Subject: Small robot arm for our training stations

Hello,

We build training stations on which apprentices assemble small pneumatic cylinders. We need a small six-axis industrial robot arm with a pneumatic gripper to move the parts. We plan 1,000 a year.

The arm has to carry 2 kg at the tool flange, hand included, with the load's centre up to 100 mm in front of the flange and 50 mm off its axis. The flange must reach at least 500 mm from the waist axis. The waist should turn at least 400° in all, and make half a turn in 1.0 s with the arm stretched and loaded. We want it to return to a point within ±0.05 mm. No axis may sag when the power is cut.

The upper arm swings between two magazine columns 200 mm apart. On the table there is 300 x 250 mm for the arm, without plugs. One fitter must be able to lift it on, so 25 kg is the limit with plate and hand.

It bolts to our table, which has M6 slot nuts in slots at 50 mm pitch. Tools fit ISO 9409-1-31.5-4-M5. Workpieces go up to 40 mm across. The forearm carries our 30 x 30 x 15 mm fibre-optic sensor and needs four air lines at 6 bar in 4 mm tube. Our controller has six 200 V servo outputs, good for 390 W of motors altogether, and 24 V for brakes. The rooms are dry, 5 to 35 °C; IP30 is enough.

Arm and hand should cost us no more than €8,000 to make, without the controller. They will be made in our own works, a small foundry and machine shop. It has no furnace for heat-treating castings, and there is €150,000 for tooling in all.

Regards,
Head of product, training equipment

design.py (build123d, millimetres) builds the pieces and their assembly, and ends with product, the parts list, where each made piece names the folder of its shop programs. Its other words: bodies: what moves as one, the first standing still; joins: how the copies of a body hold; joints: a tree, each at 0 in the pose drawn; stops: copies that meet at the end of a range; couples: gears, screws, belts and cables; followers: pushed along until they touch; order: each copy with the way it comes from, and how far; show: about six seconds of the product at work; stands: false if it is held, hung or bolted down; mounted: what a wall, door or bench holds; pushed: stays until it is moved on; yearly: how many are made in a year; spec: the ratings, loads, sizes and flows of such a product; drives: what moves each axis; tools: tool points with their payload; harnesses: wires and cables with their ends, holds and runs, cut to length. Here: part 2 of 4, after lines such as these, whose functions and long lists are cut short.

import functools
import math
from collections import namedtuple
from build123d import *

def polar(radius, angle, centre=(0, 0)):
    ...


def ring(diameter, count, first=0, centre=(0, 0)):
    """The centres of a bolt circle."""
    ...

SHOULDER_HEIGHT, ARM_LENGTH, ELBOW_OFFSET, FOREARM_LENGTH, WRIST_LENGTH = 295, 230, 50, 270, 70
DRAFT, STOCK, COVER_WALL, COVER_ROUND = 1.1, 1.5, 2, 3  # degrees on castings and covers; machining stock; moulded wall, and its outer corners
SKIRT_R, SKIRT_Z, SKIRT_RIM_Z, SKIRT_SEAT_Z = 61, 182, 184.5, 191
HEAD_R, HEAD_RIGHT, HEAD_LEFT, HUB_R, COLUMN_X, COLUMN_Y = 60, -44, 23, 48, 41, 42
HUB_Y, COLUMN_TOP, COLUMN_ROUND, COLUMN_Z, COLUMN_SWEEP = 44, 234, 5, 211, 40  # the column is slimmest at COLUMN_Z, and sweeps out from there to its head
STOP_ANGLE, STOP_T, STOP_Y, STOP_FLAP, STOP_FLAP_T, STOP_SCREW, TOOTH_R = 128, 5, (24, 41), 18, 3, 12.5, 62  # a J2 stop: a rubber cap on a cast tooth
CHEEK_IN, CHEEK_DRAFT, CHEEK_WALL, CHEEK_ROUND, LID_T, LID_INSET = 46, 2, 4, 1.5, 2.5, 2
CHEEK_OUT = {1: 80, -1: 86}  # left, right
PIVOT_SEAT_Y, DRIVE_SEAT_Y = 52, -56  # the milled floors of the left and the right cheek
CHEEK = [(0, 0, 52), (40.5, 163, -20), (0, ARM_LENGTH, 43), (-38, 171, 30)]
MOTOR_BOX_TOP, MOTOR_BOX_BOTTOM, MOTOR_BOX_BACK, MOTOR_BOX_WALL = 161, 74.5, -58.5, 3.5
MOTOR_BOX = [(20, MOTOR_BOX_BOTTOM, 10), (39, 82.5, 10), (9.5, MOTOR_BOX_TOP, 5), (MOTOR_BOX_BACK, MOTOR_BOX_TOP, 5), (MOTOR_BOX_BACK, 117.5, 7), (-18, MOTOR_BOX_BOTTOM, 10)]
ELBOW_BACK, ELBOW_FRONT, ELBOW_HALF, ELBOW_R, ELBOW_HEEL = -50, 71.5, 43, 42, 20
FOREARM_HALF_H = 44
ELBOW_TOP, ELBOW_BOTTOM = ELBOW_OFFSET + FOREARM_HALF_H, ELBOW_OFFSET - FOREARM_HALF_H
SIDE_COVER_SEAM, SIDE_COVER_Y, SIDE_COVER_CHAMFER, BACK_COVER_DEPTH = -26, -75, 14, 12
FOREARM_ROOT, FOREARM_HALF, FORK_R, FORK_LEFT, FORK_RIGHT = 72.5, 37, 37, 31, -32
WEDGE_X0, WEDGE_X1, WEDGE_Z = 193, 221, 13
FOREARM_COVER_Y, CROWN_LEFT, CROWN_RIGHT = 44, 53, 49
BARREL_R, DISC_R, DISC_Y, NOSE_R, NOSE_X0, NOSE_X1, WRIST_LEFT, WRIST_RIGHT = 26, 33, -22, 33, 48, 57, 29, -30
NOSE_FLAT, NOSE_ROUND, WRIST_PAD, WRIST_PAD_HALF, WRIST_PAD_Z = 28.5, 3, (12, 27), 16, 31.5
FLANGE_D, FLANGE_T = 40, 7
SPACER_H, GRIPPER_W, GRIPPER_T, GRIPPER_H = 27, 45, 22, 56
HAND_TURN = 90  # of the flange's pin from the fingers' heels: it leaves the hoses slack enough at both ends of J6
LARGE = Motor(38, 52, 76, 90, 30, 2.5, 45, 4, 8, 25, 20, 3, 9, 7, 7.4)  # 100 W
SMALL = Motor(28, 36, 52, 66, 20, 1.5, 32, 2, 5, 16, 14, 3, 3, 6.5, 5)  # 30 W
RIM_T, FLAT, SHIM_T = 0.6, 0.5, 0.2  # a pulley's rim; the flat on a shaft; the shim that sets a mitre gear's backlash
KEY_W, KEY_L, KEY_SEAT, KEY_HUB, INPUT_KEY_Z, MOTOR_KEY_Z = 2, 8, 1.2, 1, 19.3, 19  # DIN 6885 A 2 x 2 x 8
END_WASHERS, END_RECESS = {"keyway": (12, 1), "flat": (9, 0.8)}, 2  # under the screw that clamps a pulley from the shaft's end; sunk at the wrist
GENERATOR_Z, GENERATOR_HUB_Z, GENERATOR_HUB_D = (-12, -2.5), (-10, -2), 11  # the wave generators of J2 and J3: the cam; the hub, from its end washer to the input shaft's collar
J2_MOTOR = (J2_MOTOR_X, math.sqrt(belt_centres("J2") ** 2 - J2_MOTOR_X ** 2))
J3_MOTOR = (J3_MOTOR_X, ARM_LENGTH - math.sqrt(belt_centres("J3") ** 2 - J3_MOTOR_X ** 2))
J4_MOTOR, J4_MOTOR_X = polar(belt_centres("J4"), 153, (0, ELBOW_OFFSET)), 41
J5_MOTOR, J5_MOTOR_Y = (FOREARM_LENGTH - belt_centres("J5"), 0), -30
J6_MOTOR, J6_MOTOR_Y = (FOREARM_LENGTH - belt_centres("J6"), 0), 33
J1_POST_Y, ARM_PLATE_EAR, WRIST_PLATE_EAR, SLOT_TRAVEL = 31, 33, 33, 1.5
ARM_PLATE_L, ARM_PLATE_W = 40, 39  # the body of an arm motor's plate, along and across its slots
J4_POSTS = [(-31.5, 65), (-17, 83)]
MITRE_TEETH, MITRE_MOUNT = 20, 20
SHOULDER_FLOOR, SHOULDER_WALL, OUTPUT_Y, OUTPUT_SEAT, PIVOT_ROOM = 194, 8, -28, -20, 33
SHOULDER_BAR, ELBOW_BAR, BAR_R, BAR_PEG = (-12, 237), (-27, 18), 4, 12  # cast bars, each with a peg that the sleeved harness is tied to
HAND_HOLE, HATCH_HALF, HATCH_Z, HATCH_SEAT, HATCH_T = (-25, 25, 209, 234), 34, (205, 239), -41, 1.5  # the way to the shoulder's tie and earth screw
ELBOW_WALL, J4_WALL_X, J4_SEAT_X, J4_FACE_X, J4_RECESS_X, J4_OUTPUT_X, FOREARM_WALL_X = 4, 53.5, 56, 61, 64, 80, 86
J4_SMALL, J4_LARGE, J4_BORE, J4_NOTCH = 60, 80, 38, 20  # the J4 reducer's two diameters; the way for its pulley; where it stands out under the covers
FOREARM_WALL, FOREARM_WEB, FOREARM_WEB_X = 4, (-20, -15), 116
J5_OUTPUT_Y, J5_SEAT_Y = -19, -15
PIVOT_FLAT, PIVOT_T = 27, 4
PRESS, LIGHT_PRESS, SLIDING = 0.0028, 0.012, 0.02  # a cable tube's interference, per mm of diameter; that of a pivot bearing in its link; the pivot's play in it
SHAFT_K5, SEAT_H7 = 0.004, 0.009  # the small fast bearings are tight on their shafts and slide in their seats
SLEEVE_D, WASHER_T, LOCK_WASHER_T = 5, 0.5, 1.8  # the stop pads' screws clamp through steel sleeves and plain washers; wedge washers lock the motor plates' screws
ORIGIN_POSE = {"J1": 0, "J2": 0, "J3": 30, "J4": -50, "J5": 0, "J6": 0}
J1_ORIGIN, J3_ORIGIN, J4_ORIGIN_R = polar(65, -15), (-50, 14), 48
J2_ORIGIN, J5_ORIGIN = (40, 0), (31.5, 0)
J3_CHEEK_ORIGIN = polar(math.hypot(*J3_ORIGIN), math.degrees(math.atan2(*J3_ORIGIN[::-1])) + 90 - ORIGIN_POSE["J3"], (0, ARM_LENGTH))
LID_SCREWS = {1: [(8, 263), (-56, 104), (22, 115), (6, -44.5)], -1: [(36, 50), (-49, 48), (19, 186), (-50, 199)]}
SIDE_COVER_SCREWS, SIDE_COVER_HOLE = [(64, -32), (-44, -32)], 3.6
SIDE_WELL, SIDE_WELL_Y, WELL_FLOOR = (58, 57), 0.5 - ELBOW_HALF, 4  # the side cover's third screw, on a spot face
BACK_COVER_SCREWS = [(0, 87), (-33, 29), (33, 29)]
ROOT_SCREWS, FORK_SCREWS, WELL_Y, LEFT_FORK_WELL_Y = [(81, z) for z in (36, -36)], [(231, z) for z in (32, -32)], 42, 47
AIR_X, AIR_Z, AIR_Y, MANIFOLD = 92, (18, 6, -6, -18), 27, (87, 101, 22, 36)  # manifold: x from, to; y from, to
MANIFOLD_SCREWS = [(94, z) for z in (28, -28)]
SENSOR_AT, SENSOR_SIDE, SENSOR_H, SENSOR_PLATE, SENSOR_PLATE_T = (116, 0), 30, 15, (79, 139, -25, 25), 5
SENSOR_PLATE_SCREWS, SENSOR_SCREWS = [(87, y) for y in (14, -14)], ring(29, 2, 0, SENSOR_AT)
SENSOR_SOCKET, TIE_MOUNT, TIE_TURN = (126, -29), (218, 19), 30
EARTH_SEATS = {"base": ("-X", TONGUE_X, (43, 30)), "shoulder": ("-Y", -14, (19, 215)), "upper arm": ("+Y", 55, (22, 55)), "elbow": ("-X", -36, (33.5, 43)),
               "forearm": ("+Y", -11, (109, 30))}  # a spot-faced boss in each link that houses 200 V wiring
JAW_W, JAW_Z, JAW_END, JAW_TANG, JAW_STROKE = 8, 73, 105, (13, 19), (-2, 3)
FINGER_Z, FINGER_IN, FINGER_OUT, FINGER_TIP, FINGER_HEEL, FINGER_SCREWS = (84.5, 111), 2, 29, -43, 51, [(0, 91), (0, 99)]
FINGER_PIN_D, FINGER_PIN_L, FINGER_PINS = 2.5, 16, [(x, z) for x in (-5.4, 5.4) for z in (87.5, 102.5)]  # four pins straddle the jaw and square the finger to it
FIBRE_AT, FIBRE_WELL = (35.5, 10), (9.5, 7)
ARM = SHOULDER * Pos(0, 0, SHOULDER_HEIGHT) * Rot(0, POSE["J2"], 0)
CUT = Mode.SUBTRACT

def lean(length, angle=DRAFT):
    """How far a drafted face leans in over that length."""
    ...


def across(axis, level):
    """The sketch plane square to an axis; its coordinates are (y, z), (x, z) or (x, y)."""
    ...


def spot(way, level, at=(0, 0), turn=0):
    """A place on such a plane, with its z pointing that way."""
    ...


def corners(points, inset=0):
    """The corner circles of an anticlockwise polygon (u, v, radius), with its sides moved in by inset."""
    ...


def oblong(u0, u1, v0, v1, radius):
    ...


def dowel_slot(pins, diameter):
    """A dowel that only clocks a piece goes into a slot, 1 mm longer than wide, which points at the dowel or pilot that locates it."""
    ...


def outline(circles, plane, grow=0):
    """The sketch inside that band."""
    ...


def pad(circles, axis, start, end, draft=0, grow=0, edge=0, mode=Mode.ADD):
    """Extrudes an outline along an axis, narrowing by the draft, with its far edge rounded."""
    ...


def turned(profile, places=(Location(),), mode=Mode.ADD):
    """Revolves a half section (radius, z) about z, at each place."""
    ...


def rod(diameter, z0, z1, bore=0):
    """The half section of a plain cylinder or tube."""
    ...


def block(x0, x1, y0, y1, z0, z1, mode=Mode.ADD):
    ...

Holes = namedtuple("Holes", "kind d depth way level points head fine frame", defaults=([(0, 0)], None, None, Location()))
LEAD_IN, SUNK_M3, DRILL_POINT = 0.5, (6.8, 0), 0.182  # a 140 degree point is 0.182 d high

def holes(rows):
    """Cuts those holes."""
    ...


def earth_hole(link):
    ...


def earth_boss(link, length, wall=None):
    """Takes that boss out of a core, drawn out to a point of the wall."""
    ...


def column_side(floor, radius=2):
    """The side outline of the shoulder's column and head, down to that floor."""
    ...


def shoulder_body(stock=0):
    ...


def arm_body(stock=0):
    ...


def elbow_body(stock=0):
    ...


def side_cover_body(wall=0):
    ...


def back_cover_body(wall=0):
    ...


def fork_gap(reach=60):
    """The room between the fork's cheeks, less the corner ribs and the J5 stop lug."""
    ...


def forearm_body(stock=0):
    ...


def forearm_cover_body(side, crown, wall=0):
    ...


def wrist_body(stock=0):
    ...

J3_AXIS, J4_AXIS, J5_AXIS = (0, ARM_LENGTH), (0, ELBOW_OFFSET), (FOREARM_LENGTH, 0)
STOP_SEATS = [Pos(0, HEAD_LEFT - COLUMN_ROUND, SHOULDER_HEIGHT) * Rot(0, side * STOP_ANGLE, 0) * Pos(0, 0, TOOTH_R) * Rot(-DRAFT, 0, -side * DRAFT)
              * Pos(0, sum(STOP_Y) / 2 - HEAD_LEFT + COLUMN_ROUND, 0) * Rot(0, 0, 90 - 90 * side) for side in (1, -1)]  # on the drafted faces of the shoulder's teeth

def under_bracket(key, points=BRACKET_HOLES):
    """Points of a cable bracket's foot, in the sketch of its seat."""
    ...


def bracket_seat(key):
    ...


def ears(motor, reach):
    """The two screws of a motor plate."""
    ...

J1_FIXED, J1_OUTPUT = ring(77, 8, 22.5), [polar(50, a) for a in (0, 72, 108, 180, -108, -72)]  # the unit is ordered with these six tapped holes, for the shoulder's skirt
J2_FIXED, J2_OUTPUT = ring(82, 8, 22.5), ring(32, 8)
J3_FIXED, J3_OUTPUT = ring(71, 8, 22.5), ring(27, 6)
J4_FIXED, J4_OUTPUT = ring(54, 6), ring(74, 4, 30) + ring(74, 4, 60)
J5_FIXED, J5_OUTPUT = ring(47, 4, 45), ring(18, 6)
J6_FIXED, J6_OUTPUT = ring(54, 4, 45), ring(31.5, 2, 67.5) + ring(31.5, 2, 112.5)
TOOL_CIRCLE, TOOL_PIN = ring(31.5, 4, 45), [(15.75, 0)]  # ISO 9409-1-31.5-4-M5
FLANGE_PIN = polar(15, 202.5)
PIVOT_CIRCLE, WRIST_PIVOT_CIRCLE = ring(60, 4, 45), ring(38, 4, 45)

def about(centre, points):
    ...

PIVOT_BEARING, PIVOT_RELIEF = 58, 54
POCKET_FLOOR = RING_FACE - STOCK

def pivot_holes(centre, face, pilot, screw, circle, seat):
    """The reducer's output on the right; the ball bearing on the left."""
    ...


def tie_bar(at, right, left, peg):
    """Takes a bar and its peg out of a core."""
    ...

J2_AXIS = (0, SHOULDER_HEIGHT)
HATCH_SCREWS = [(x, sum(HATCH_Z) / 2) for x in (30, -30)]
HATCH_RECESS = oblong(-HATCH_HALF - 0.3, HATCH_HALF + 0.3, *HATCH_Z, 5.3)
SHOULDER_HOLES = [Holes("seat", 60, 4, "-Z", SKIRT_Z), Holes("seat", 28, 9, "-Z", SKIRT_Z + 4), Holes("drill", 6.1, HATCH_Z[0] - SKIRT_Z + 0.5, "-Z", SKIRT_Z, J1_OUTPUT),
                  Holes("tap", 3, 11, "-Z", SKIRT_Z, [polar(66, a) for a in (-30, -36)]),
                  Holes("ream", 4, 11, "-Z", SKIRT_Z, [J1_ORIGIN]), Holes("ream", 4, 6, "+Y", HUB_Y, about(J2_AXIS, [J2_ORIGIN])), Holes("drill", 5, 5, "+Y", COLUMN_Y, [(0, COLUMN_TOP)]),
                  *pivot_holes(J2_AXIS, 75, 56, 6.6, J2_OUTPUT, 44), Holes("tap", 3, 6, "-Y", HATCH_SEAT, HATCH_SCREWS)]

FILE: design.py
STOP_HOLES = [Holes("tap", 3, 7.5, "+Z", 0, [(STOP_SCREW, 0)], frame=seat) for seat in STOP_SEATS]
HEAD_HOLE = Holes("tap", 3, 4, "+Z", HEAD_R, [(0, 13)], frame=Pos(0, 0, SHOULDER_HEIGHT) * Rot(0, 50, 0))
SKIRT_WELLS = Holes("bore", 9, HATCH_Z[0] - SKIRT_SEAT_Z, "+Z", HATCH_Z[0], J1_OUTPUT)  # the head overhangs them, so they are cut from below, through their holes


def shoulder_room(prints=10):
    with BuildPart() as room:
        wall, half = OUTPUT_SEAT + STOCK, COLUMN_X - SHOULDER_WALL - 1
        pad(column_side(SHOULDER_FLOOR - SHOULDER_WALL, SHOULDER_WALL + 4), "Y", wall, HEAD_LEFT - 6, grow=-SHOULDER_WALL)
        for circles in ([(*J2_AXIS, HUB_R - 6)], oblong(-23, 23, SHOULDER_FLOOR, SHOULDER_HEIGHT, 4), oblong(-half, half, SHOULDER_FLOOR, 238, 4)):
            pad(circles, "Y", 0, PIVOT_ROOM)
        front = [(half - 4, SHOULDER_FLOOR + 4, 4), (half + 30, COLUMN_Z + 8, -30), (half + 2, 242, 4)]
        pad([*front, (*J2_AXIS, 2 - HEAD_R), *((-x, z, r) for x, z, r in front[::-1])], "Y", wall + 1, HEAD_RIGHT + 7, edge=3)
        tie_bar(SHOULDER_BAR, HEAD_RIGHT, PIVOT_ROOM, -BAR_PEG)
        earth_boss("shoulder", 15, (half + 4, EARTH_SEATS["shoulder"][2][1] - 6))
        for x, z in HATCH_SCREWS:
            pad([(x, z, 4), (1.3 * x, z, 5)], "Y", HEAD_RIGHT, HATCH_SEAT + 10, mode=CUT)
        pad(oblong(*HAND_HOLE, 5), "Y", HEAD_RIGHT + 8, HEAD_RIGHT - prints)
        pad([(*J2_AXIS, PIVOT_RELIEF / 2 - STOCK)], "Y", PIVOT_ROOM - 1, HUB_Y + prints)
        pad([(0, 0, 12.5)], "Z", SKIRT_Z - prints, SHOULDER_FLOOR + 1)
    return room.part


def shoulder_pocket():
    with BuildPart() as pocket:
        pad([(*J2_AXIS, HEAD_R - 8)], "Y", HEAD_RIGHT - 1, POCKET_FLOOR, 2, edge=3)
    return pocket.part


def make_shoulder():
    with BuildPart() as shoulder:
        add(shoulder_body())
        add([shoulder_room(), shoulder_pocket()], mode=CUT)
        pad(HATCH_RECESS, "Y", HATCH_SEAT, HEAD_RIGHT - 5, mode=CUT)
        holes(SHOULDER_HOLES + STOP_HOLES + [HEAD_HOLE, SKIRT_WELLS, earth_hole("shoulder")])
    return shoulder.part


def make_shoulder_hatch():
    with BuildPart() as hatch:
        half = (HATCH_Z[1] - HATCH_Z[0]) / 2 - 0.3
        pad(oblong(-HATCH_HALF, HATCH_HALF, -half, half, 5), "Z", 0, HATCH_T)
        holes([Holes("drill", 3.4, 2, "+Z", HATCH_T, [(x, 0) for x, _ in HATCH_SCREWS])])
    return hatch.part


def make_shoulder_stop_pad():  # 90 Shore A; the arm squeezes it against the tooth, clear of the screw in its flap
    with BuildPart() as stop:
        half = (STOP_Y[1] - STOP_Y[0]) / 2
        pad(oblong(0, STOP_FLAP, -half, half, 1.5), "Z", STOP_FLAP_T, 0, DRAFT)
        pad(oblong(0, STOP_T, -half, half, 1.5), "Z", STOP_FLAP_T, HUB_R + 0.5 - TOOTH_R, DRAFT, edge=0.8)
        turned(rod(SLEEVE_D, 0, STOP_FLAP_T), [Pos(STOP_SCREW, 0)], CUT)
    return stop.part


ARM_TOOTH, ARM_TOOTH_HALF, ARM_TOOTH_Z = (-3, 7), 18, (MOTOR_BOX_TOP + 1.5, 185.5)  # on the motor box, with a J3 stop pad on each flank
ELBOW_STOP_SCREWS = [(y, ARM_TOOTH_Z[0] + 5) for y in (10, -10)]
ELBOW_STOP_AT = [ARM * Pos(x, 0, 0) * Rot(0, 0, turn) * spot("+X", 0) for x, turn in zip(ARM_TOOTH, (180, 0))]


def make_elbow_stop_pad():  # 90 Shore A; the elbow's heel or chin squeezes its upper half against the tooth
    with BuildPart() as stop:
        pad(oblong(-ARM_TOOTH_HALF, ARM_TOOTH_HALF, *ARM_TOOTH_Z, 3), "Z", 0, STOP_T)
        turned(rod(SLEEVE_D, 0, STOP_T), [Pos(*at) for at in ELBOW_STOP_SCREWS], CUT)
    return stop.part


def guide_tube(seat, outer, bore, collar, collar_h, nose, length):
    """Half section of a cable tube: a nose pressed into the link, a collar, and a slippery tube that keeps the harness off the hollow shaft.
    The collar ends 1 mm from that shaft, so the nose stays in its seat when cold loosens it."""
    n, o, b = seat * (1 + PRESS) / 2, outer / 2, bore / 2
    return [(b + 0.3, -length), (o, -length), (o, -collar_h), (collar / 2, -collar_h), (collar / 2, 0), (n, 0), (n, nose - 0.5), (n - 0.3, nose), (b + 0.8, nose), (b, nose - 0.8), (b, 0.8 - length)]


WAIST_TUBE, ELBOW_TUBE = guide_tube(28, 27, 24, 31, 5, 8, 72), guide_tube(20, 18.6, 16.5, 23, 1, 6, 45)


def make_waist_cable_tube():
    with BuildPart() as tube:
        turned(WAIST_TUBE)
    return tube.part


def make_elbow_cable_tube():
    with BuildPart() as tube:
        turned(ELBOW_TUBE)
    return tube.part


# ================================================================ upper arm
PLATE_EARS = ears(J2_MOTOR, ARM_PLATE_EAR) + ears(J3_MOTOR, ARM_PLATE_EAR)
MOTOR_WINDOWS = [oblong(J2_MOTOR[0] - 23, J2_MOTOR[0] + 20.3, J2_MOTOR[1] - 20.3, J2_MOTOR[1] + 22, 3.5), oblong(J3_MOTOR[0] - 20.3, J3_MOTOR[0] + 23, J3_MOTOR[1] - 21, J3_MOTOR[1] + 22, 3.5)]
PLATE_SEATS = [(11, ARM_PLATE_EAR + 10, 8), (ARM_PLATE_W / 2 + 1.5, ARM_PLATE_L / 2 + SLOT_TRAVEL + 1, 5.5)]  # a motor plate's ears and body slide in these: half width, half length, corner
ARM_SEATS = {-1: [oblong(x - wide, x + wide, z - long, z + long, corner) for wide, long, corner in PLATE_SEATS for x, z in (J2_MOTOR, J3_MOTOR)],
             1: [bracket_seat("low"), bracket_seat("high"), *(oblong(-PIVOT_FLAT - 1, PIVOT_FLAT + 1, z - PIVOT_FLAT - 1, z + PIVOT_FLAT + 1, 9.5) for z in (0, ARM_LENGTH))]}
CHEEK_SEAT = {1: PIVOT_SEAT_Y, -1: DRIVE_SEAT_Y}
CHEEK_FLOOR, GATE_FLAT = {side: y + side * STOCK for side, y in CHEEK_SEAT.items()}, MOTOR_BOX_BACK - 0.2
ARM_HOLES = [Holes("bore", 94, STOCK + 2, "-Y", CHEEK_FLOOR[-1] - 2), Holes("seat", 72, 11, "-Y", DRIVE_SEAT_Y),
             Holes("bore", 80, CHEEK_OUT[-1] + DRIVE_SEAT_Y, "-Y", -CHEEK_OUT[-1], [J3_AXIS]), Holes("seat", 63, 11, "-Y", DRIVE_SEAT_Y, [J3_AXIS]),
             Holes("seat", 50, 7, "+Y", PIVOT_SEAT_Y, [(0, 0), J3_AXIS]), Holes("ream", 4, 8, "+Y", CHEEK_FLOOR[1], [J2_ORIGIN, J3_CHEEK_ORIGIN]),
             *(Holes("tap", 3, 8, way, side * (CHEEK_OUT[side] - LID_T), LID_SCREWS[side]) for way, side in (("+Y", 1), ("-Y", -1)))]
ARM_JIG_HOLES = [Holes("tap", 5, 11.6, "-Y", DRIVE_SEAT_Y, J2_FIXED), Holes("tap", 4, 11.4, "-Y", DRIVE_SEAT_Y, about(J3_AXIS, J3_FIXED) + PLATE_EARS),
                 Holes("tap", 4, 7.4, "+Y", PIVOT_SEAT_Y, PIVOT_CIRCLE + about(J3_AXIS, PIVOT_CIRCLE)),
                 Holes("tap", 3, 7, "+Y", PIVOT_SEAT_Y, under_bracket("low") + under_bracket("high")),
                 Holes("tap", 3, 11, "+X", ARM_TOOTH[1], ELBOW_STOP_SCREWS)]


def to_wall(at, circles, radius):
    """A screw boss, drawn out to the nearest wall of an outline."""
    wall = outline(circles, Plane.XY).outer_wire().closest_points(Vector(at))[0]
    return [(*at, radius), (wall.X, wall.Y, radius + 1)]


def arm_room(prints=3):
    with BuildPart() as room:
        for side in (1, -1):
            with BuildPart():
                pad(CHEEK, "Y", side * (CHEEK_OUT[side] + prints), CHEEK_FLOOR[side], DRAFT, lean(prints) - CHEEK_WALL, edge=2)
        pad(corners(MOTOR_BOX), "Y", -CHEEK_IN - 2, CHEEK_FLOOR[1] + 2, grow=-MOTOR_BOX_WALL)
        for window in MOTOR_WINDOWS:
            pad(window, "Y", CHEEK_FLOOR[-1] - 2, -CHEEK_IN - 1)
        for side in (1, -1):
            for at in LID_SCREWS[side]:
                pad(to_wall(at, CHEEK, 4), "Y", side * (CHEEK_IN + 4), side * (CHEEK_OUT[side] - LID_T + STOCK), mode=CUT)
        pad(oblong(ARM_TOOTH[0] - 5, ARM_TOOTH[1] + 10, MOTOR_BOX_TOP - 8, MOTOR_BOX_TOP + 3, 3), "Y", -ARM_TOOTH_HALF, ARM_TOOTH_HALF, mode=CUT)  # boss under the tooth
        earth_boss("upper arm", 4)
    return room.part


def make_upper_arm():
    with BuildPart() as arm:
        add(arm_body())
        rims = arm.edges().group_by(Axis.Y)
        fillet(rims[0] + rims[-1], CHEEK_ROUND)
        add(arm_room(), mode=CUT)
        for side in (1, -1):
            pad(CHEEK, "Y", side * (CHEEK_OUT[side] - LID_T), side * (CHEEK_OUT[side] + 1), grow=-LID_INSET, mode=CUT)  # the cover lies flush in this rebate
            for seat in ARM_SEATS[side]:
                pad(seat, "Y", CHEEK_SEAT[side], CHEEK_FLOOR[side] + 2 * side, mode=CUT)
        for x, side in zip(ARM_TOOTH, (-1, 1)):
            block(x, x + side * 3, -ARM_TOOTH_HALF - 1, ARM_TOOTH_HALF + 1, ARM_TOOTH_Z[0], ARM_TOOTH_Z[1] + 1, CUT)
        block(GATE_FLAT - 5, GATE_FLAT, -20, 20, MOTOR_BOX_BOTTOM, MOTOR_BOX_TOP + 5, CUT)  # where the gate is dressed off
        holes(ARM_HOLES + ARM_JIG_HOLES + [earth_hole("upper arm")])
    return arm.part


LID_WELL, LID_RIB_H, LID_GATE = 1.2, 1.2, (-15, 105)
LID_RIBS = [(-42, 34, 25), (-48, 26, 70), (-54, 12, 135), (-50, 12, 172), (-32, 30, 225)]  # from x, to x, at z


def arm_cover(side):
    with BuildPart() as cover:
        outer = CHEEK_OUT[side]
        pad(CHEEK, "Y", side * (outer - LID_T), side * outer, 3, -LID_INSET - 0.4, edge=0.8)
        for rib in [[(x0, z, 0.7), (x1, z, 0.7)] for x0, x1, z in LID_RIBS] + [[(*LID_GATE, 2)]]:
            pad(rib, "Y", side * (outer - LID_T), side * (outer - LID_T - LID_RIB_H), 2)
        turned([(0, 0), (3.4, 0), (3.3, -LID_WELL), (1.9, -LID_WELL), (1.8, -LID_T), (0, -LID_T)], [spot("+Y" if side > 0 else "-Y", side * outer, at) for at in LID_SCREWS[side]], CUT)
    return cover.part


def make_left_arm_cover():
    return arm_cover(1)


def make_right_arm_cover():
    return arm_cover(-1)


PIVOT_SEAT, PIVOT_NECK = (45 - SLIDING) / 2, HUB_Y + 1 - PIVOT_SEAT_Y
ARM_PIVOT = [(19.5, PIVOT_NECK - 8.5), (22, PIVOT_NECK - 8.5), (PIVOT_SEAT, PIVOT_NECK - 8), (PIVOT_SEAT, PIVOT_NECK), (24.5, PIVOT_NECK), (24.99, PIVOT_NECK + 1),
             (24.99, 0), (34.5, 0), (34.5, PIVOT_T - 0.5), (34, PIVOT_T), (24, PIVOT_T), (20, 2), (18, -2), (18, PIVOT_NECK - 6.5)]
PIVOT_HOLES = Holes("drill", 4.5, PIVOT_T + 0.5, "+Z", PIVOT_T, PIVOT_CIRCLE)


def make_arm_pivot():  # slides into its bearing, onto a wave washer; hollow, with a flared mouth for the harness
    with BuildPart() as pivot:
        turned(ARM_PIVOT)
        block(-PIVOT_FLAT, PIVOT_FLAT, -PIVOT_FLAT, PIVOT_FLAT, -20, 20, Mode.INTERSECT)
        holes([PIVOT_HOLES])
    return pivot.part


CUP_FLANGE, INPUT_COVER_Z, O_RING_GROOVE = 7, 10.5, (3, 5)
INPUT_COVERS = {"J2": (93, 54, J2_FIXED, 5.5), "J3": (79, 46, J3_FIXED, 4.5)}  # flange, plug, bolt circle, its holes
GREASE_PLUG = {"J2": [(0, 22.8)], "J3": [(0, 17)]}  # outside the pulley, between the runs of its belt


def input_cover_section(joint):
    flange, plug = INPUT_COVERS[joint][0] / 2, INPUT_COVERS[joint][1] / 2 - 0.01
    (z0, z1), seat = O_RING_GROOVE, (16 + SEAT_H7) / 2
    return [(8.3, -2), (11, -2), (11, 1.5), (plug - 0.5, 1.5), (plug, 2), (plug, z0), (plug - 1.15, z0), (plug - 1.15, z1), (plug, z1), (plug, CUP_FLANGE), (flange, CUP_FLANGE),
            (flange, INPUT_COVER_Z), (12, INPUT_COVER_Z), (11, 15), (8.3, 15), (seat, 14.7), (seat, 9.95), (7, 9.95), (7, 8), (seat, 8), (seat, -1.7)]


def input_cover_holes(joint):
    return [Holes("drill", INPUT_COVERS[joint][3], 4, "+Z", INPUT_COVER_Z, INPUT_COVERS[joint][2]), Holes("tap", 4, 10.4, "+Z", INPUT_COVER_Z, GREASE_PLUG[joint])]


def input_cover(joint):  # closes the reducer and carries the input shaft's bearings and seal
    with BuildPart() as cover:
        turned(input_cover_section(joint))
        holes(input_cover_holes(joint))
    return cover.part


def make_j2_input_cover():
    return input_cover("J2")


def make_j3_input_cover():
    return input_cover("J3")


def flats(rows, both=False):
    """Mills flats (shaft diameter, from z, to z) on the +x side, or on both that and the +y side."""
    for diameter, z0, z1 in rows:
        block(diameter / 2 - FLAT, diameter, -diameter, diameter, z0, z1, CUT)
        if both:
            block(-diameter, diameter, diameter / 2 - FLAT, diameter, z0, z1, CUT)


def key_outline(z):
    return [(0, z + end * (KEY_L - KEY_W) / 2, KEY_W / 2) for end in (-1, 1)]


def key_seat(z):
    """Mills it on the +y side of an 8 mm shaft."""
    pad(key_outline(z), "Y", 4 - KEY_SEAT, 5, mode=CUT)


def shaft_section(steps, ground=(), stock=0):
    """Half section of a stepped shaft (diameter, from z, to z), with stock on the steps that are ground."""
    side = [(step[0] / 2 + stock * (step in ground), z) for step in steps for z in step[1:]]
    (r0, z0), (r1, z1), edge = side[0], side[-1], 0.3 + stock
    return [(0, z0), (r0 - edge, z0), (r0, z0 + edge), *side[1:-1], (r1, z1 - edge), (r1 - edge, z1), (0, z1)]


INPUT_SHAFT = [(8.02, GENERATOR_HUB_Z[0] + 0.5, GENERATOR_HUB_Z[1]), (10, GENERATOR_HUB_Z[1], 3), (8 + SHAFT_K5, 3, 23.8)]  # p6 in the wave generator; the seal's land; the bearings and the pulley
INPUT_FLATS, GENERATOR_FLATS = [(8, -13, -2.5)], [(8, -13, -3)]  # the bore's flat ends short of the shaft's, so that the hub seats on the collar
HUB_HOLE = Holes("tap", 3, 8, "-Z", INPUT_SHAFT[0][1])  # its screw holds the wave generator against the flexspline's pull
CROSS_SHAFT = [(5, -30, SHIM_T - 17), (8, SHIM_T - 17, -15), (6 + SHAFT_K5, -15, 10.3)]  # the gear; its collar; the bearings and the pulley
CROSS_FLATS = [(5, -24.5, -17.5), (6, 2.8, 11.5)]


def end_hole(steps):
    """The thread for the screw that clamps pulley, inner rings and spacer against the shaft's collar."""
    return Holes("tap", 3, 8, "+Z", steps[-1][2])


def make_input_shaft():
    with BuildPart() as shaft:
        turned(shaft_section(INPUT_SHAFT))
        flats(INPUT_FLATS)
        key_seat(INPUT_KEY_Z)
        holes([end_hole(INPUT_SHAFT), HUB_HOLE])
    return shaft.part


def make_cross_shaft():  # takes J6's drive through the J5 pivot
    with BuildPart() as shaft:
        turned(shaft_section(CROSS_SHAFT))
        flats(CROSS_FLATS)
        holes([end_hole(CROSS_SHAFT)])
    return shaft.part


# ---------------------------------------------------------------- motor plates: slots let the motor slide to tension its belt; the small motors' aluminium ones carry their heat to the link
MotorPlate = namedtuple("MotorPlate", "motor outlines slots slot_d slot_angle")
J4_EARS = [(y - J4_MOTOR[0], z - J4_MOTOR[1]) for y, z in J4_POSTS]
MOTOR_PLATES = {
    "waist": MotorPlate(LARGE, [oblong(-20, 20, -20, 20, 4), oblong(-J1_POST_Y - 6, J1_POST_Y + 6, -9, 9, 4)], [(s * J1_POST_Y, 0) for s in (1, -1)], 4.5, 90),
    "arm": MotorPlate(LARGE, [oblong(-ARM_PLATE_L / 2, ARM_PLATE_L / 2, -ARM_PLATE_W / 2, ARM_PLATE_W / 2, 4), oblong(-ARM_PLATE_EAR - 7, ARM_PLATE_EAR + 7, -10, 10, 7)],
                      [(s * ARM_PLATE_EAR, 0) for s in (1, -1)], 4.5, 0),
    "elbow": MotorPlate(SMALL, [[(-12, -13, 3), (J4_EARS[0][0] + 1, J4_EARS[0][1] + 1, 6), (J4_EARS[1][0] + 1, J4_EARS[1][1] - 0.5, 6),
                                 (21, 18, -6), (11.5, 11.3, 4), (-12, 11.5, 3)]], J4_EARS, 4.5, 0),  # hollowed under the elbow's cast roof
    "wrist": MotorPlate(SMALL, [[(-WRIST_PLATE_EAR - 2, -4, 2), (-12, -12, 3), (12, -12, 3), (WRIST_PLATE_EAR + 2, -4, 2), (WRIST_PLATE_EAR + 2, 4, 2), (12, 12, 3), (-12, 12, 3),
                                 (-WRIST_PLATE_EAR - 2, 4, 2)]], [(s * WRIST_PLATE_EAR, 0) for s in (1, -1)], 3.4, 90)}


def motor_circle(motor):
    return ring(motor.circle, motor.screws, 45)


def motor_plate(kind):
    motor, outlines, slots, slot_d, slot_angle = MOTOR_PLATES[kind]
    with BuildPart() as plate:
        for circles in outlines:
            pad(circles, "Z", 0, motor.plate)
        with BuildSketch():
            Circle(motor.pilot / 2 + 0.15)
            with Locations(*motor_circle(motor)):
                Circle(1.7)
            with Locations(*slots):
                SlotCenterToCenter(2 * SLOT_TRAVEL, slot_d, rotation=slot_angle)
        extrude(amount=motor.plate, mode=CUT)
    return plate.part


def make_waist_motor_plate():
    return motor_plate("waist")


def make_arm_motor_plate():
    return motor_plate("arm")


def make_elbow_motor_plate():
    return motor_plate("elbow")


def make_wrist_motor_plate():
    return motor_plate("wrist")


# ================================================================ elbow
ELBOW_LEDGE, J4_POST_X = ELBOW_TOP - COVER_WALL, J4_MOTOR_X + SMALL.plate
ELBOW_HOLES = [*pivot_holes((0, 0), 66, 48, 5.5, J3_OUTPUT, 38), Holes("ream", 4, 5, "+Y", HUB_Y, [J3_ORIGIN]),
               Holes("bore", J4_LARGE + 1, ELBOW_FRONT - J4_RECESS_X, "+X", ELBOW_FRONT, [J4_AXIS]), Holes("seat", J4_SMALL, J4_RECESS_X - J4_FACE_X, "+X", J4_RECESS_X, [J4_AXIS]),
               Holes("bore", J4_BORE, 8.5, "+X", J4_FACE_X, [J4_AXIS]), Holes("drill", 3.4, 6, "+X", J4_FACE_X, about(J4_AXIS, J4_FIXED)),
               Holes("tap", 4, J4_RECESS_X - J4_POST_X + 1.4, "+X", J4_RECESS_X, J4_POSTS, (4.2, J4_RECESS_X - J4_POST_X - 9)),
               Holes("ream", 4, 16.5, "+X", ELBOW_FRONT, [(J4_ORIGIN_R, ELBOW_OFFSET)]),
               Holes("tap", 3, 7, "-X", ELBOW_BACK, BACK_COVER_SCREWS), Holes("tap", 3, 7, "+Z", ELBOW_LEDGE, SIDE_COVER_SCREWS),
               Holes("tap", 3, 7.5, "-Y", -ELBOW_HALF, [SIDE_WELL], (8, SIDE_WELL_Y + ELBOW_HALF)), Holes("tap", 3, 4, "+Z", ELBOW_TOP + 0.6, [(61, y) for y in (18, -18)])]
J4_SCREW_SEAT = Holes("bore", J4_SMALL + 1, J4_SEAT_X - J4_WALL_X + 0.5, "-X", J4_WALL_X - 0.5, [J4_AXIS])


def elbow_room(prints=10, stock=0):
    with BuildPart() as room:
        inner = ELBOW_HALF - ELBOW_WALL
        side = [(0, 0, ELBOW_R - ELBOW_WALL), (J4_WALL_X - 3, ELBOW_BOTTOM + 16, 3), (J4_WALL_X - 3, ELBOW_TOP - ELBOW_WALL - 2.5, 3),
                (ELBOW_BACK + 7, ELBOW_TOP - ELBOW_WALL - 2.5, 3), (ELBOW_BACK + 7, ELBOW_HEEL + 2, 3), (-47, 5, -9)]
        side.insert(1, (ELBOW_R + 6.5, ELBOW_BOTTOM - 3, -10))
        pad(side, "Y", -inner, inner)
        pad(oblong(-inner, inner, ELBOW_HEEL + 3.5, ELBOW_TOP - ELBOW_WALL + 0.5, 3), "X", ELBOW_BACK - prints, ELBOW_BACK + 10)
        window = [(J4_WALL_X, 49, 3), (J4_WALL_X, ELBOW_TOP + prints, 1), (-38, ELBOW_TOP + prints, 1), (-38, 70.5, 3), (5, 49, 8)]
        pad(corners(window), "Y", -ELBOW_HALF - prints, SIDE_COVER_SEAM - 3)  # the J4 motor stands out through this
        pad([(0, 0, ELBOW_R - 3.4)], "Y", -ELBOW_HALF, OUTPUT_SEAT + STOCK, edge=3, mode=CUT)  # drum round the J3 reducer
        pad([(0, 0, PIVOT_BEARING / 2 + 6)], "Y", ELBOW_HALF, PIVOT_ROOM, mode=CUT)  # bearing boss
        tie_bar(ELBOW_BAR, -ELBOW_HALF, ELBOW_HALF, BAR_PEG)
        earth_boss("elbow", 15, (ELBOW_HALF, 43))
        for y, z in J4_POSTS:
            pad([(y, z, 4.5)] + [(y, z + 6, 4.5)] * (z > 80), "X", J4_WALL_X + 1, J4_POST_X - stock, mode=CUT)
        for y, z in BACK_COVER_SCREWS:
            pad([(y, z, 4), (y * 1.2, z + (6 if z > ELBOW_OFFSET else -5), 6)], "X", ELBOW_BACK - STOCK, ELBOW_BACK + 11, mode=CUT)
        block(ELBOW_BACK - STOCK, -38, -ELBOW_HALF, SIDE_COVER_SEAM - 1.5, ELBOW_LEDGE - 10, ELBOW_TOP, CUT)
        pad([(0, 0, PIVOT_RELIEF / 2 - STOCK)], "Y", PIVOT_ROOM - 1, HUB_Y + prints)
        pad([(*J4_AXIS, J4_BORE / 2 - STOCK)], "X", J4_WALL_X - 1, J4_RECESS_X + 2)
        pad([(*J4_AXIS, J4_LARGE / 2 - 1)], "X", J4_RECESS_X + STOCK, ELBOW_FRONT + prints)
    return room.part


def elbow_pocket():
    with BuildPart() as pocket:
        pad([(0, 0, 35)], "Y", -ELBOW_HALF - 1, POCKET_FLOOR, 2, edge=2)
    return pocket.part


def make_elbow():
    with BuildPart() as elbow:
        add(elbow_body())
        add([elbow_room(), elbow_pocket()], mode=CUT)
        block(ELBOW_BACK - 1, ELBOW_FRONT + 1, -ELBOW_HALF - 1, SIDE_COVER_SEAM, ELBOW_LEDGE, ELBOW_TOP + 2, CUT)  # ledge for the side cover
        holes(ELBOW_HOLES + [J4_SCREW_SEAT, earth_hole("elbow")])
    return elbow.part


def side_cover_flap():
    """The part of the side cover that lies on the elbow's ledge."""
    with BuildPart() as flap:
        root, tip = -ELBOW_HALF - 0.3, SIDE_COVER_SEAM - 0.3
        with BuildSketch(across("X", ELBOW_BACK + 0.3)):
            Polygon((root, ELBOW_LEDGE), (tip, ELBOW_LEDGE + lean(tip - root, 0.55)), (tip, ELBOW_TOP), (root, ELBOW_TOP), align=None)
        extrude(amount=ELBOW_FRONT - ELBOW_BACK - 4.3)
    return flap.part


def make_elbow_side_cover():
    with BuildPart() as cover:
        add(side_cover_body())
        add(side_cover_body(COVER_WALL), mode=CUT)
        add(side_cover_flap())
        screw_wells([spot("-Y", SIDE_WELL_Y, SIDE_WELL)], WELL_FLOOR, SIDE_WELL_Y - SIDE_COVER_Y + 1, side_cover_body(COVER_WALL / 2))
        turned(rod(SIDE_COVER_HOLE, ELBOW_LEDGE, ELBOW_TOP), [Pos(*at) for at in SIDE_COVER_SCREWS], CUT)
    return cover.part


def screw_wells(places, seat, depth, outer):
    """Bosses under a cover, each with a well for the screw's head; a place lies on the face that the cover is screwed to."""
    with BuildPart() as bosses:
        turned([(0, 0), (3.4, 0), (3.5, seat - 2), (4.8, seat - 1.6), (4.8 + lean(depth), depth), (0, depth)], places)
        add(outer, mode=Mode.INTERSECT)
    add(bosses.part)
    turned([(0, -1), (1.75, -1), (1.85, seat), (3.2, seat), (3.2 + lean(depth), depth), (0, depth)], places, CUT)


def make_elbow_back_cover():
    with BuildPart() as cover:
        add(back_cover_body())
        add(back_cover_body(COVER_WALL), mode=CUT)
        screw_wells([spot("-X", ELBOW_BACK, at) for at in BACK_COVER_SCREWS], WELL_FLOOR, BACK_COVER_DEPTH + 1, back_cover_body(COVER_WALL / 2))
    return cover.part


# ================================================================ forearm
FOREARM_HOLES = [Holes("seat", J4_LARGE, J4_OUTPUT_X - FOREARM_ROOT, "-X", FOREARM_ROOT), Holes("seat", 20, 6.5, "-X", J4_OUTPUT_X), Holes("tap", 3, 7, "-X", J4_OUTPUT_X, J4_OUTPUT),
                 Holes("ream", 4, 4.5, "-X", FOREARM_ROOT, [polar(J4_ORIGIN_R, -ORIGIN_POSE["J4"])]), Holes("ream", 3, 5.5, "-Y", -FOREARM_HALF, about(J5_AXIS, [J5_ORIGIN])),
                 Holes("seat", 40, 6, "-Y", -FOREARM_HALF, [J5_AXIS]), Holes("seat", 30, 8, "+Y", FOREARM_HALF, [J5_AXIS]),
                 Holes("tap", 3, 6.5, "-Y", -FOREARM_HALF, ROOT_SCREWS + FORK_SCREWS + about(J5_AXIS, J5_FIXED)),
                 Holes("tap", 3, 8, "+Y", FOREARM_HALF, ROOT_SCREWS + FORK_SCREWS + about(J5_AXIS, WRIST_PIVOT_CIRCLE)),
                 Holes("tap", 3, 7, "-Y", J5_MOTOR_Y, ears(J5_MOTOR, WRIST_PLATE_EAR)), Holes("tap", 3, 7, "+Y", J6_MOTOR_Y, ears(J6_MOTOR, WRIST_PLATE_EAR)),
                 Holes("tap", 3, 7, "+Y", MANIFOLD[2], MANIFOLD_SCREWS), Holes("tap", 3, 6, "-Y", FOREARM_WEB[0], under_bracket("forearm")),
                 Holes("tap", 8, 10, "-Y", -FOREARM_HALF, [SENSOR_SOCKET], fine=1), Holes("tap", 4, 7, "+Z", FOREARM_HALF_H, SENSOR_PLATE_SCREWS),
                 Holes("drill", 2.5, 4, "+Z", FOREARM_HALF_H + 0.3, [(202, FORK_LEFT - 2), (202, FORK_RIGHT + 2)])]

SENSOR_SEAT = (SENSOR_PLATE[0] - 1, SENSOR_PLATE[1] + 1)


def forearm_room(prints=3, stock=0):
    with BuildPart() as room:
        high, reach = FOREARM_HALF_H - FOREARM_WALL, FOREARM_HALF + prints
        upper = [(WEDGE_X1 - 5, WEDGE_Z - 2, 3), (WEDGE_X0 - 2, high, 3), (FOREARM_WALL_X, high, 3)]
        pad(corners(upper + [(x, -z, r) for x, z, r in upper[::-1]]), "Y", -reach, reach)
        block(FOREARM_WALL_X - 1, FOREARM_WEB_X, FOREARM_WEB[0], FOREARM_WEB[1] + STOCK, -high - 1, high + 1, CUT)  # web
        earth_boss("forearm", 5)
        for motor, y in ((J5_MOTOR, J5_MOTOR_Y), (J6_MOTOR, J6_MOTOR_Y)):
            side = math.copysign(1, y)
            for x, z in ears(motor, WRIST_PLATE_EAR):
                pad([(x, z, 4.5), (x, z * 1.3, 5)], "Y", y + side * stock, y - side * 11, mode=CUT)
        for x, z in MANIFOLD_SCREWS:
            pad([(x, z, 4.5), (x - 10, z, 5)], "Y", MANIFOLD[2] + stock, MANIFOLD[2] - 11, mode=CUT)
        pad([(*SENSOR_SOCKET, 7), (SENSOR_SOCKET[0], -high - 2, 7.5)], "Y", -FOREARM_HALF - STOCK, 7 - FOREARM_HALF, mode=CUT)
        for at in SENSOR_PLATE_SCREWS:
            pad([(*at, 5)], "Z", high + 1, high - 7, mode=CUT)
    return room.part


def make_forearm():
    with BuildPart() as forearm:
        add(forearm_body())
        add([forearm_room(), fork_gap()], mode=CUT)
        block(*SENSOR_SEAT, -50, 50, FOREARM_HALF_H, FOREARM_HALF_H + 2, CUT)
        pad(bracket_seat("forearm"), "Y", FOREARM_WEB[1], FOREARM_WEB[1] + 2, mode=CUT)
        block(FOREARM_ROOT - 1, J4_OUTPUT_X, -50, 50, -J4_NOTCH, J4_NOTCH, CUT)
        holes(FOREARM_HOLES + [earth_hole("forearm")])
    return forearm.part


COVER_WELLS = {1: [(ROOT_SCREWS, WELL_Y), (FORK_SCREWS, LEFT_FORK_WELL_Y)], -1: [(ROOT_SCREWS + FORK_SCREWS, WELL_Y)]}
J5_FLANGE_T, J5_NOTCH_X = 3, 257  # the rim of the J5 reducer's flange shows between the fork and the right cover
AIR_WINDOW = [(AIR_X, AIR_Z[-1], 6), (AIR_X, AIR_Z[0], 6)]


def cover_notches(side):
    """Room in a forearm cover's rim for the flanges of the J4 and J5 reducers."""
    with BuildPart() as notches:
        pad(oblong(FOREARM_ROOT - 3, FOREARM_ROOT + 6, 2 - J4_NOTCH, J4_NOTCH - 2, 1), "Y", side * (FOREARM_HALF - 1), side * (J4_LARGE / 2 + 0.5), 3)
        if side < 0:
            pad(oblong(J5_NOTCH_X, FOREARM_LENGTH + FORK_R + 3, -FOREARM_HALF_H, FOREARM_HALF_H, 1), "Y", 1 - FOREARM_HALF, -FOREARM_HALF - J5_FLANGE_T - 0.2, 3)
    return notches.part


def forearm_cover(side, crown, window):
    way = "+Y" if side > 0 else "-Y"
    with BuildPart() as cover:
        add(forearm_cover_body(side, crown))
        add(forearm_cover_body(side, crown, COVER_WALL), mode=CUT)
        for screws, well in COVER_WELLS[side]:
            screw_wells([spot(way, side * FOREARM_HALF, at) for at in screws], well - FOREARM_HALF, crown - FOREARM_HALF + 1, forearm_cover_body(side, crown, COVER_WALL / 2))
        pad(window, "Y", side * (crown + 1), side * (FOREARM_HALF + 1), 3, 0.5, mode=CUT)
        add(cover_notches(side), mode=CUT)
    return cover.part


def make_left_forearm_cover():
    return forearm_cover(1, CROWN_LEFT, AIR_WINDOW)


def make_right_forearm_cover():
    return forearm_cover(-1, CROWN_RIGHT, [(*SENSOR_SOCKET, 6.5)])


MANIFOLD_HALF = 33
MANIFOLD_HOLES = [Holes("tap", 5, 5, "+Y", MANIFOLD[3], [(AIR_X, z) for z in AIR_Z]), Holes("drill", 2.5, MANIFOLD[3] - AIR_Y, "+Y", MANIFOLD[3], [(AIR_X, z) for z in AIR_Z]),
                  Holes("drill", 3.4, 14.5, "+Y", MANIFOLD[3], MANIFOLD_SCREWS),
                  Holes("tap", 5, 5, "+X", MANIFOLD[1], [(AIR_Y, z) for z in AIR_Z]), Holes("drill", 2.5, MANIFOLD[1] - AIR_X + 2, "+X", MANIFOLD[1], [(AIR_Y, z) for z in AIR_Z])]


def make_air_manifold():  # turns the four inner air lines out through the left cover
    with BuildPart() as manifold:
        block(*MANIFOLD, -MANIFOLD_HALF, MANIFOLD_HALF)
        holes(MANIFOLD_HOLES)
    return manifold.part


SENSOR_Z = FOREARM_HALF_H + SENSOR_PLATE_T
SENSOR_PLATE_HOLES = [Holes("drill", 4.5, 6, "+Z", SENSOR_Z, SENSOR_PLATE_SCREWS), Holes("tap", 3, 6, "+Z", SENSOR_Z, SENSOR_SCREWS)]


def make_sensor_plate():
    with BuildPart() as plate:
        pad(oblong(*SENSOR_PLATE, 2), "Z", FOREARM_HALF_H, SENSOR_Z)
        holes(SENSOR_PLATE_HOLES)
    return plate.part


# ================================================================ wrist
WRIST_PLUGS, WRIST_PLUG_Z = [(2, -12), (2, 12)], BARREL_R - 1.5  # grease inlet and vent of the bevel gears
WRIST_HOLES = [Holes("bore", 42, J5_OUTPUT_Y - 1 - WRIST_RIGHT, "-Y", WRIST_RIGHT), Holes("seat", 28, 1, "-Y", J5_OUTPUT_Y - 1), Holes("drill", 3.4, 6, "-Y", J5_OUTPUT_Y, J5_OUTPUT),
               Holes("seat", 37 - LIGHT_PRESS, 7, "+Y", WRIST_LEFT), Holes("bore", 32, WRIST_LEFT - 7 - J5_SEAT_Y, "+Y", WRIST_LEFT - 7), Holes("ream", 3, 5, "-Y", WRIST_RIGHT, [J5_ORIGIN]),
               Holes("seat", 40, 22, "+X", NOSE_X1), Holes("bore", 26, 28, "+X", NOSE_X1 - 22), Holes("tap", 3, 8, "+X", NOSE_X1, J6_FIXED),
               Holes("tap", 3, 5, "+Z", WRIST_PAD_Z, [(x, y) for x in (WRIST_PAD[0] + 3.5, WRIST_PAD[1] - 3.5) for y in (12.5, -12.5)]),
               Holes("tap", 3, 13, "+Z", WRIST_PLUG_Z + 2, WRIST_PLUGS, (6.5, 2))]


def make_wrist_housing():
    with BuildPart() as housing:
        add(wrist_body())
        holes(WRIST_HOLES)
    return housing.part


CROSS_SEAT, WRIST_PIVOT_SEAT = (13 + SEAT_H7) / 2, (25 - SLIDING) / 2
WRIST_PIVOT = [(6.8, -15), (12, -15), (WRIST_PIVOT_SEAT, -14.5), (WRIST_PIVOT_SEAT, -7), (14.5, -7), (14.99, -6), (14.99, 0), (24, 0), (24, 3),
               (6.8, 3), (CROSS_SEAT, 2.7), (CROSS_SEAT, -2.05), (5.5, -2.05), (5.5, -10), (CROSS_SEAT, -10), (CROSS_SEAT, -14.7)]
WRIST_PIVOT_HOLES = Holes("drill", 3.4, 3.5, "+Z", 3, WRIST_PIVOT_CIRCLE, SUNK_M3)


def make_wrist_pivot():
    with BuildPart() as pivot:
        turned(WRIST_PIVOT)
        holes([WRIST_PIVOT_HOLES])
    return pivot.part


TOOL_FLANGE = [(0, -FLANGE_T - 2), (7.6, -FLANGE_T - 2), (7.99, -FLANGE_T - 1.6), (7.99, -FLANGE_T), (FLANGE_D / 2, -FLANGE_T), (FLANGE_D / 2, -0.5), (FLANGE_D / 2 - 0.5, 0), (0, 0)]
TOOL_FLANGE_HOLES = [Holes("seat", 20, 4, "+Z", 0), Holes("tap", 5, FLANGE_T + 1.6, "+Z", 0, TOOL_CIRCLE), Holes("ream", 5, FLANGE_T + 0.5, "+Z", 0, TOOL_PIN),  # ISO 9409-1-31.5-4-M5
                     Holes("drill", 2.7, FLANGE_T + 0.5, "+Z", 0, J6_OUTPUT, (4.8, 3)), Holes("ream", 3, FLANGE_T + 0.5, "+Z", 0, [FLANGE_PIN]),  # its pin clocks it on the J6 reducer
                     Holes("ream", 3, 3, "-X", -FLANGE_D / 2, [(0, -FLANGE_T / 2)])]  # origin hole


def make_tool_flange():
    with BuildPart() as flange:
        turned(TOOL_FLANGE)
        holes(TOOL_FLANGE_HOLES)
    return flange.part


# ================================================================ hand
SPACER_SEAT, SPACER_WINDOW, SPACER_RIM = 9.5, 9.5, SPACER_H - 0.2
MOUNT_D, MOUNT_T, MOUNT_SCREWS, GRIPPER_SCREWS, GRIPPER_PINS = 37.5, 4, ring(29.2, 2), ring(32, 2, 90), [(4, 9), (4, -9)]  # the gripper's plate, sunk in the spacer
MOUNT_Z, GRIPPER_SLOT, SPACER_PIN_DEPTH = SPACER_H - MOUNT_T, dowel_slot(GRIPPER_PINS, 3), 5.5
SPACER = [(0, -3), (9.5, -3), (9.99, -2.5), (9.99, 0), (FLANGE_D / 2, 0), (FLANGE_D / 2, SPACER_RIM), (0, SPACER_RIM)]
SPACER_WINDOWS = [[(u, v, SPACER_WINDOW / 2), (1.5 * u, 1.5 * v, SPACER_WINDOW / 2)] for u, v in TOOL_CIRCLE]
SPACER_HOLES = [Holes("bore", MOUNT_D + 0.3, SPACER_RIM - MOUNT_Z, "+Z", SPACER_RIM), Holes("drill", 5.5, SPACER_SEAT + 0.5, "+Z", SPACER_SEAT, TOOL_CIRCLE),
                Holes("tap", 3, 7.5, "+Z", MOUNT_Z, MOUNT_SCREWS), Holes("drill", 5.8, 3.5, "+Z", MOUNT_Z, GRIPPER_SCREWS), Holes("ream", 3, SPACER_PIN_DEPTH, "+Z", MOUNT_Z, GRIPPER_PINS[:1]),
                Holes("ream", 5, 5, "-Z", 0, [polar(TOOL_PIN[0][0], HAND_TURN)])]
MOUNT_HOLES = [Holes("drill", 3.4, MOUNT_T + 0.5, "+Z", SPACER_H, MOUNT_SCREWS, SUNK_M3), Holes("drill", 3.4, MOUNT_T + 0.5, "+Z", SPACER_H, GRIPPER_SCREWS),
               Holes("ream", 3, MOUNT_T + 0.5, "+Z", SPACER_H, GRIPPER_PINS)]


def make_gripper_spacer():
    with BuildPart() as spacer:
        turned(SPACER)
        for window in SPACER_WINDOWS:
            pad(window, "Z", SPACER_SEAT, SPACER_H, mode=CUT)
        pad(GRIPPER_SLOT, "Z", MOUNT_Z - SPACER_PIN_DEPTH, MOUNT_Z, mode=CUT)
        holes(SPACER_HOLES)
    return spacer.part


def make_gripper_plate():  # screwed to the gripper's closed end, then to the spacer; two dowels pass through all three, one way round only
    with BuildPart() as plate:
        turned(rod(MOUNT_D, MOUNT_Z, SPACER_H))
        for window in SPACER_WINDOWS:
            pad(window, "Z", MOUNT_Z, SPACER_H, mode=CUT)
        holes(MOUNT_HOLES)
    return plate.part


TIP_X, TIP_Z, FINGER_WAIST, FINGER_ARCH_Z, HEEL_NOTCH_X, FINGER_BEVEL_X = -30, 99, 9, 106.5, 42, 39
TIP_GRIP, HEEL_GRIP, HEEL_GRIP_Z = (FINGER_TIP + 5, 0, 4), (34, 1, 20), 100  # the tip grips pistons and springs, and a recess under the heel 40 mm bodies
FINGER_SLOT = oblong(-JAW_W / 2 - 6.5, JAW_W / 2 + 6.5, -5, JAW_TANG[1], 3.5)
FINGER_PLAN = [(FINGER_TIP, FINGER_IN, 0.5), (HEEL_NOTCH_X, FINGER_IN, 0.5), (HEEL_NOTCH_X, 16, 5.5), (FINGER_HEEL, 19, 1), (FINGER_HEEL, FINGER_OUT - 3, 1), (FINGER_BEVEL_X, FINGER_OUT, 2),
               (-FINGER_WAIST, FINGER_OUT, 2), (TIP_X, 11, 5.5), (FINGER_TIP, 9, 3)]
FINGER_SLOPE = [(-FINGER_WAIST, FINGER_Z[0]), (FINGER_TIP - 1, TIP_Z)]
FINGER_ARCH = [(-21, FINGER_Z[1]), (-FINGER_WAIST, FINGER_ARCH_Z), (FINGER_WAIST, FINGER_ARCH_Z), (FINGER_BEVEL_X, FINGER_Z[1])]


def finger_holes(side):
    way, wall = "+Y" if side > 0 else "-Y", FINGER_OUT - JAW_TANG[1] + 0.5
    return [Holes("drill", 3.4, wall, way, side * FINGER_OUT, FINGER_SCREWS), Holes("ream", FINGER_PIN_D, wall, way, side * FINGER_OUT, FINGER_PINS),
            Holes("tap", 4, HEEL_GRIP_Z - FINGER_Z[0] + 1.5, "-Z", FINGER_Z[0], [(FIBRE_AT[0], side * FIBRE_AT[1])], FIBRE_WELL)]


def make_left_finger():
    with BuildPart() as finger:
        pad(corners(FINGER_PLAN), "Z", *FINGER_Z)
        pad([TIP_GRIP], "Z", *FINGER_Z, mode=CUT)
        pad([HEEL_GRIP], "Z", HEEL_GRIP_Z, FINGER_Z[1], mode=CUT)
        pad(FINGER_SLOT, "Z", *FINGER_Z, mode=CUT)
        with BuildSketch(across("Y", 0)):
            Polygon(*FINGER_SLOPE, (FINGER_TIP - 1, FINGER_Z[0]), align=None)
            Polygon(*FINGER_ARCH[::-1], align=None)
        extrude(amount=-FINGER_OUT, mode=CUT)
        holes(finger_holes(1))
    return finger.part


def make_right_finger():
    with BuildPart() as finger:
        add(make_left_finger())
        mirror(about=Plane.XZ, mode=Mode.REPLACE)
    return finger.part


# ================================================================ bought units unless said
# Reducers, motors, bearings and the gripper are drawn without their teeth, windings, balls and piston
@functools.cache
def make_screw(size):
    standard, thread = size.split(" M")
    d, length = map(float, thread.split("x"))
    r, tip = d / 2, 0.12 * d
    head, key = {2.5: (4.5, 2), 3: (5.5, 2.5), 4: (7, 3), 5: (8.5, 4), 6: (10, 5), 8: (13, 6)}[d]
    top, key = {"ISO4762": ([(r, 0), (head / 2, 0), (head / 2, 0.9 * d), (0.45 * head, d), (0, d)], key),
                "ISO7380": ([(r, 0), (0.95 * d, 0), (0.95 * d, 0.08 * d), (0.86 * d, 0.22 * d), (0.42 * d, 0.55 * d), (0, 0.55 * d)], key - 0.5),
                "ISO10642": ([(r, -0.62 * d), (1.12 * d, 0), (0, 0)], key - 0.5), "ISO4026": ([(r, 0), (0, 0)], r)}[standard]
    with BuildPart() as screw:
        turned([(0, -length), (r - tip, -length), (r, tip - length), *top])
        with BuildSketch(Plane.XY.offset(top[-1][1])):
            RegularPolygon(key / 2, 6, major_radius=False)
        extrude(amount=-0.4 * d if standard in ("ISO7380", "ISO10642") else -0.53 * d, mode=CUT)
    return screw.part


def make_round(section, rows=()):
    """A bought part that is one revolve, with its holes."""
    with BuildPart() as part:
        turned(section)
        holes(rows)
    return part.part


BEARINGS = {"688": (8, 10.6, 16, 5), "686": (6, 8.2, 13, 5), "6805": (25, 28.8, 37, 7), "6809": (45, 49.5, PIVOT_BEARING, 7)}  # bore, inner ring, outside, width


def make_inner_ring(number):
    bore, land, _, width = BEARINGS[number]
    return make_round([(bore / 2, 0), *race(land / 2, 0, width, 0.25), (bore / 2, width)])


def make_outer_ring(number):
    _, land, outside, width = BEARINGS[number]
    return make_round([(outside / 2 - 0.3, 0), (outside / 2, 0.3), (outside / 2, width - 0.3), (outside / 2 - 0.3, width), *race(land / 2 + 0.05, width, 0, 0.25)])


def make_o_ring(plug):
    with BuildPart() as seal:
        Torus(plug / 2 - 0.41, 0.75)
    return seal.part


def race(radius, z0, z1, side):
    middle, half = (z0 + z1) / 2, (z1 - z0) / 4
    return [(radius, z0), (radius, middle - half), (radius + side * abs(half), middle), (radius, middle + half), (radius, z1)]


def hollow_reducer(small, large, step, flange, height, cup, shaft, bore, stub, pilot=()):
    """Half sections of a hat-type strain wave unit; z = 0 is the circular spline's mounting face."""
    s, track, top = shaft / 2 + 0.05, small / 2 + 1, height - flange
    return {"circular spline": [(s, 0), (small / 2 - 0.5, 0), (small / 2 - 0.01, 0.5), (small / 2 - 0.01, step), (cup + 0.1, step), (cup + 0.1, 2), (s, 2)],
            "bearing inner ring": [(cup + 1.5, step), *race(track - 0.025, step, top - 0.3, -1), (cup + 1.5, top - 0.3)],
            "bearing outer ring": [(large / 2 - 0.01, step), (large / 2 - 0.01, top), *race(track + 0.025, top, step, 1)],
            "flexspline": [(cup - 0.5, 2.5), (cup, 2.5), (cup, top), (large / 2 - 0.01, top), (large / 2 - 0.01, height), *(pilot or [(s, height)]), (s, top), (cup - 0.5, top)],
            "wave generator": [(bore / 2, -stub), (shaft / 2, -stub), (shaft / 2, 3), (cup - 0.6, 3), (cup - 0.6, step), (shaft / 2, step), (shaft / 2, height - 2), (bore / 2, height - 2)]}


def cup_reducer(large, body, plug, flange, cup, pilot, length, hub, generator):
    """Half sections of a cup-type strain wave unit; z = 0 is the flange's seat, and the input is on the +z side."""
    b, inner = body / 2 - 0.01, hub - length
    lid = [(plug / 2, flange), (plug / 2, 1), (cup + 0.1, 1)]
    return {"circular spline": [(cup + 0.1, inner), (b, inner), (b, 0), (large / 2, 0), (large / 2, flange), *lid],
            "bearing outer ring": [(b - 0.5, 2.5 - length), (b, 3 - length), (b, inner), *race(pilot / 2 + 0.04, inner, 2.5 - length, 1)],
            "bearing inner ring": [(0, -length), (pilot / 2 - 0.01, -length), *race(pilot / 2 - 0.01, 2.8 - length, inner - 0.3, -1), (0, inner - 0.3)],
            "flexspline": [(0, inner - 0.3), (cup / 2, inner - 0.3), (cup / 2, inner + 1), (cup, inner + 1), (cup, -1.5), (cup - 0.5, -1.5), (cup - 0.5, inner + 1.5), (0, inner + 1.5)],
            "wave generator": generator}


def clamped_generator(cam):
    """Half section of a wave generator that is ordered with a hub for an end screw and its sunk washer."""
    (z0, z1), (floor, collar), well, hub = GENERATOR_Z, GENERATOR_HUB_Z, END_WASHERS["keyway"][0] / 2 + 0.25, GENERATOR_HUB_D / 2
    return [(0, floor), (well, floor), (well, z0), (cam / 2, z0), (cam / 2, z1), (hub, z1), (hub, collar), (0, collar)]


J6_SHOULDER = NOSE_X1 - MITRE_MOUNT - SHIM_T  # on the input shaft, for the mitre gear
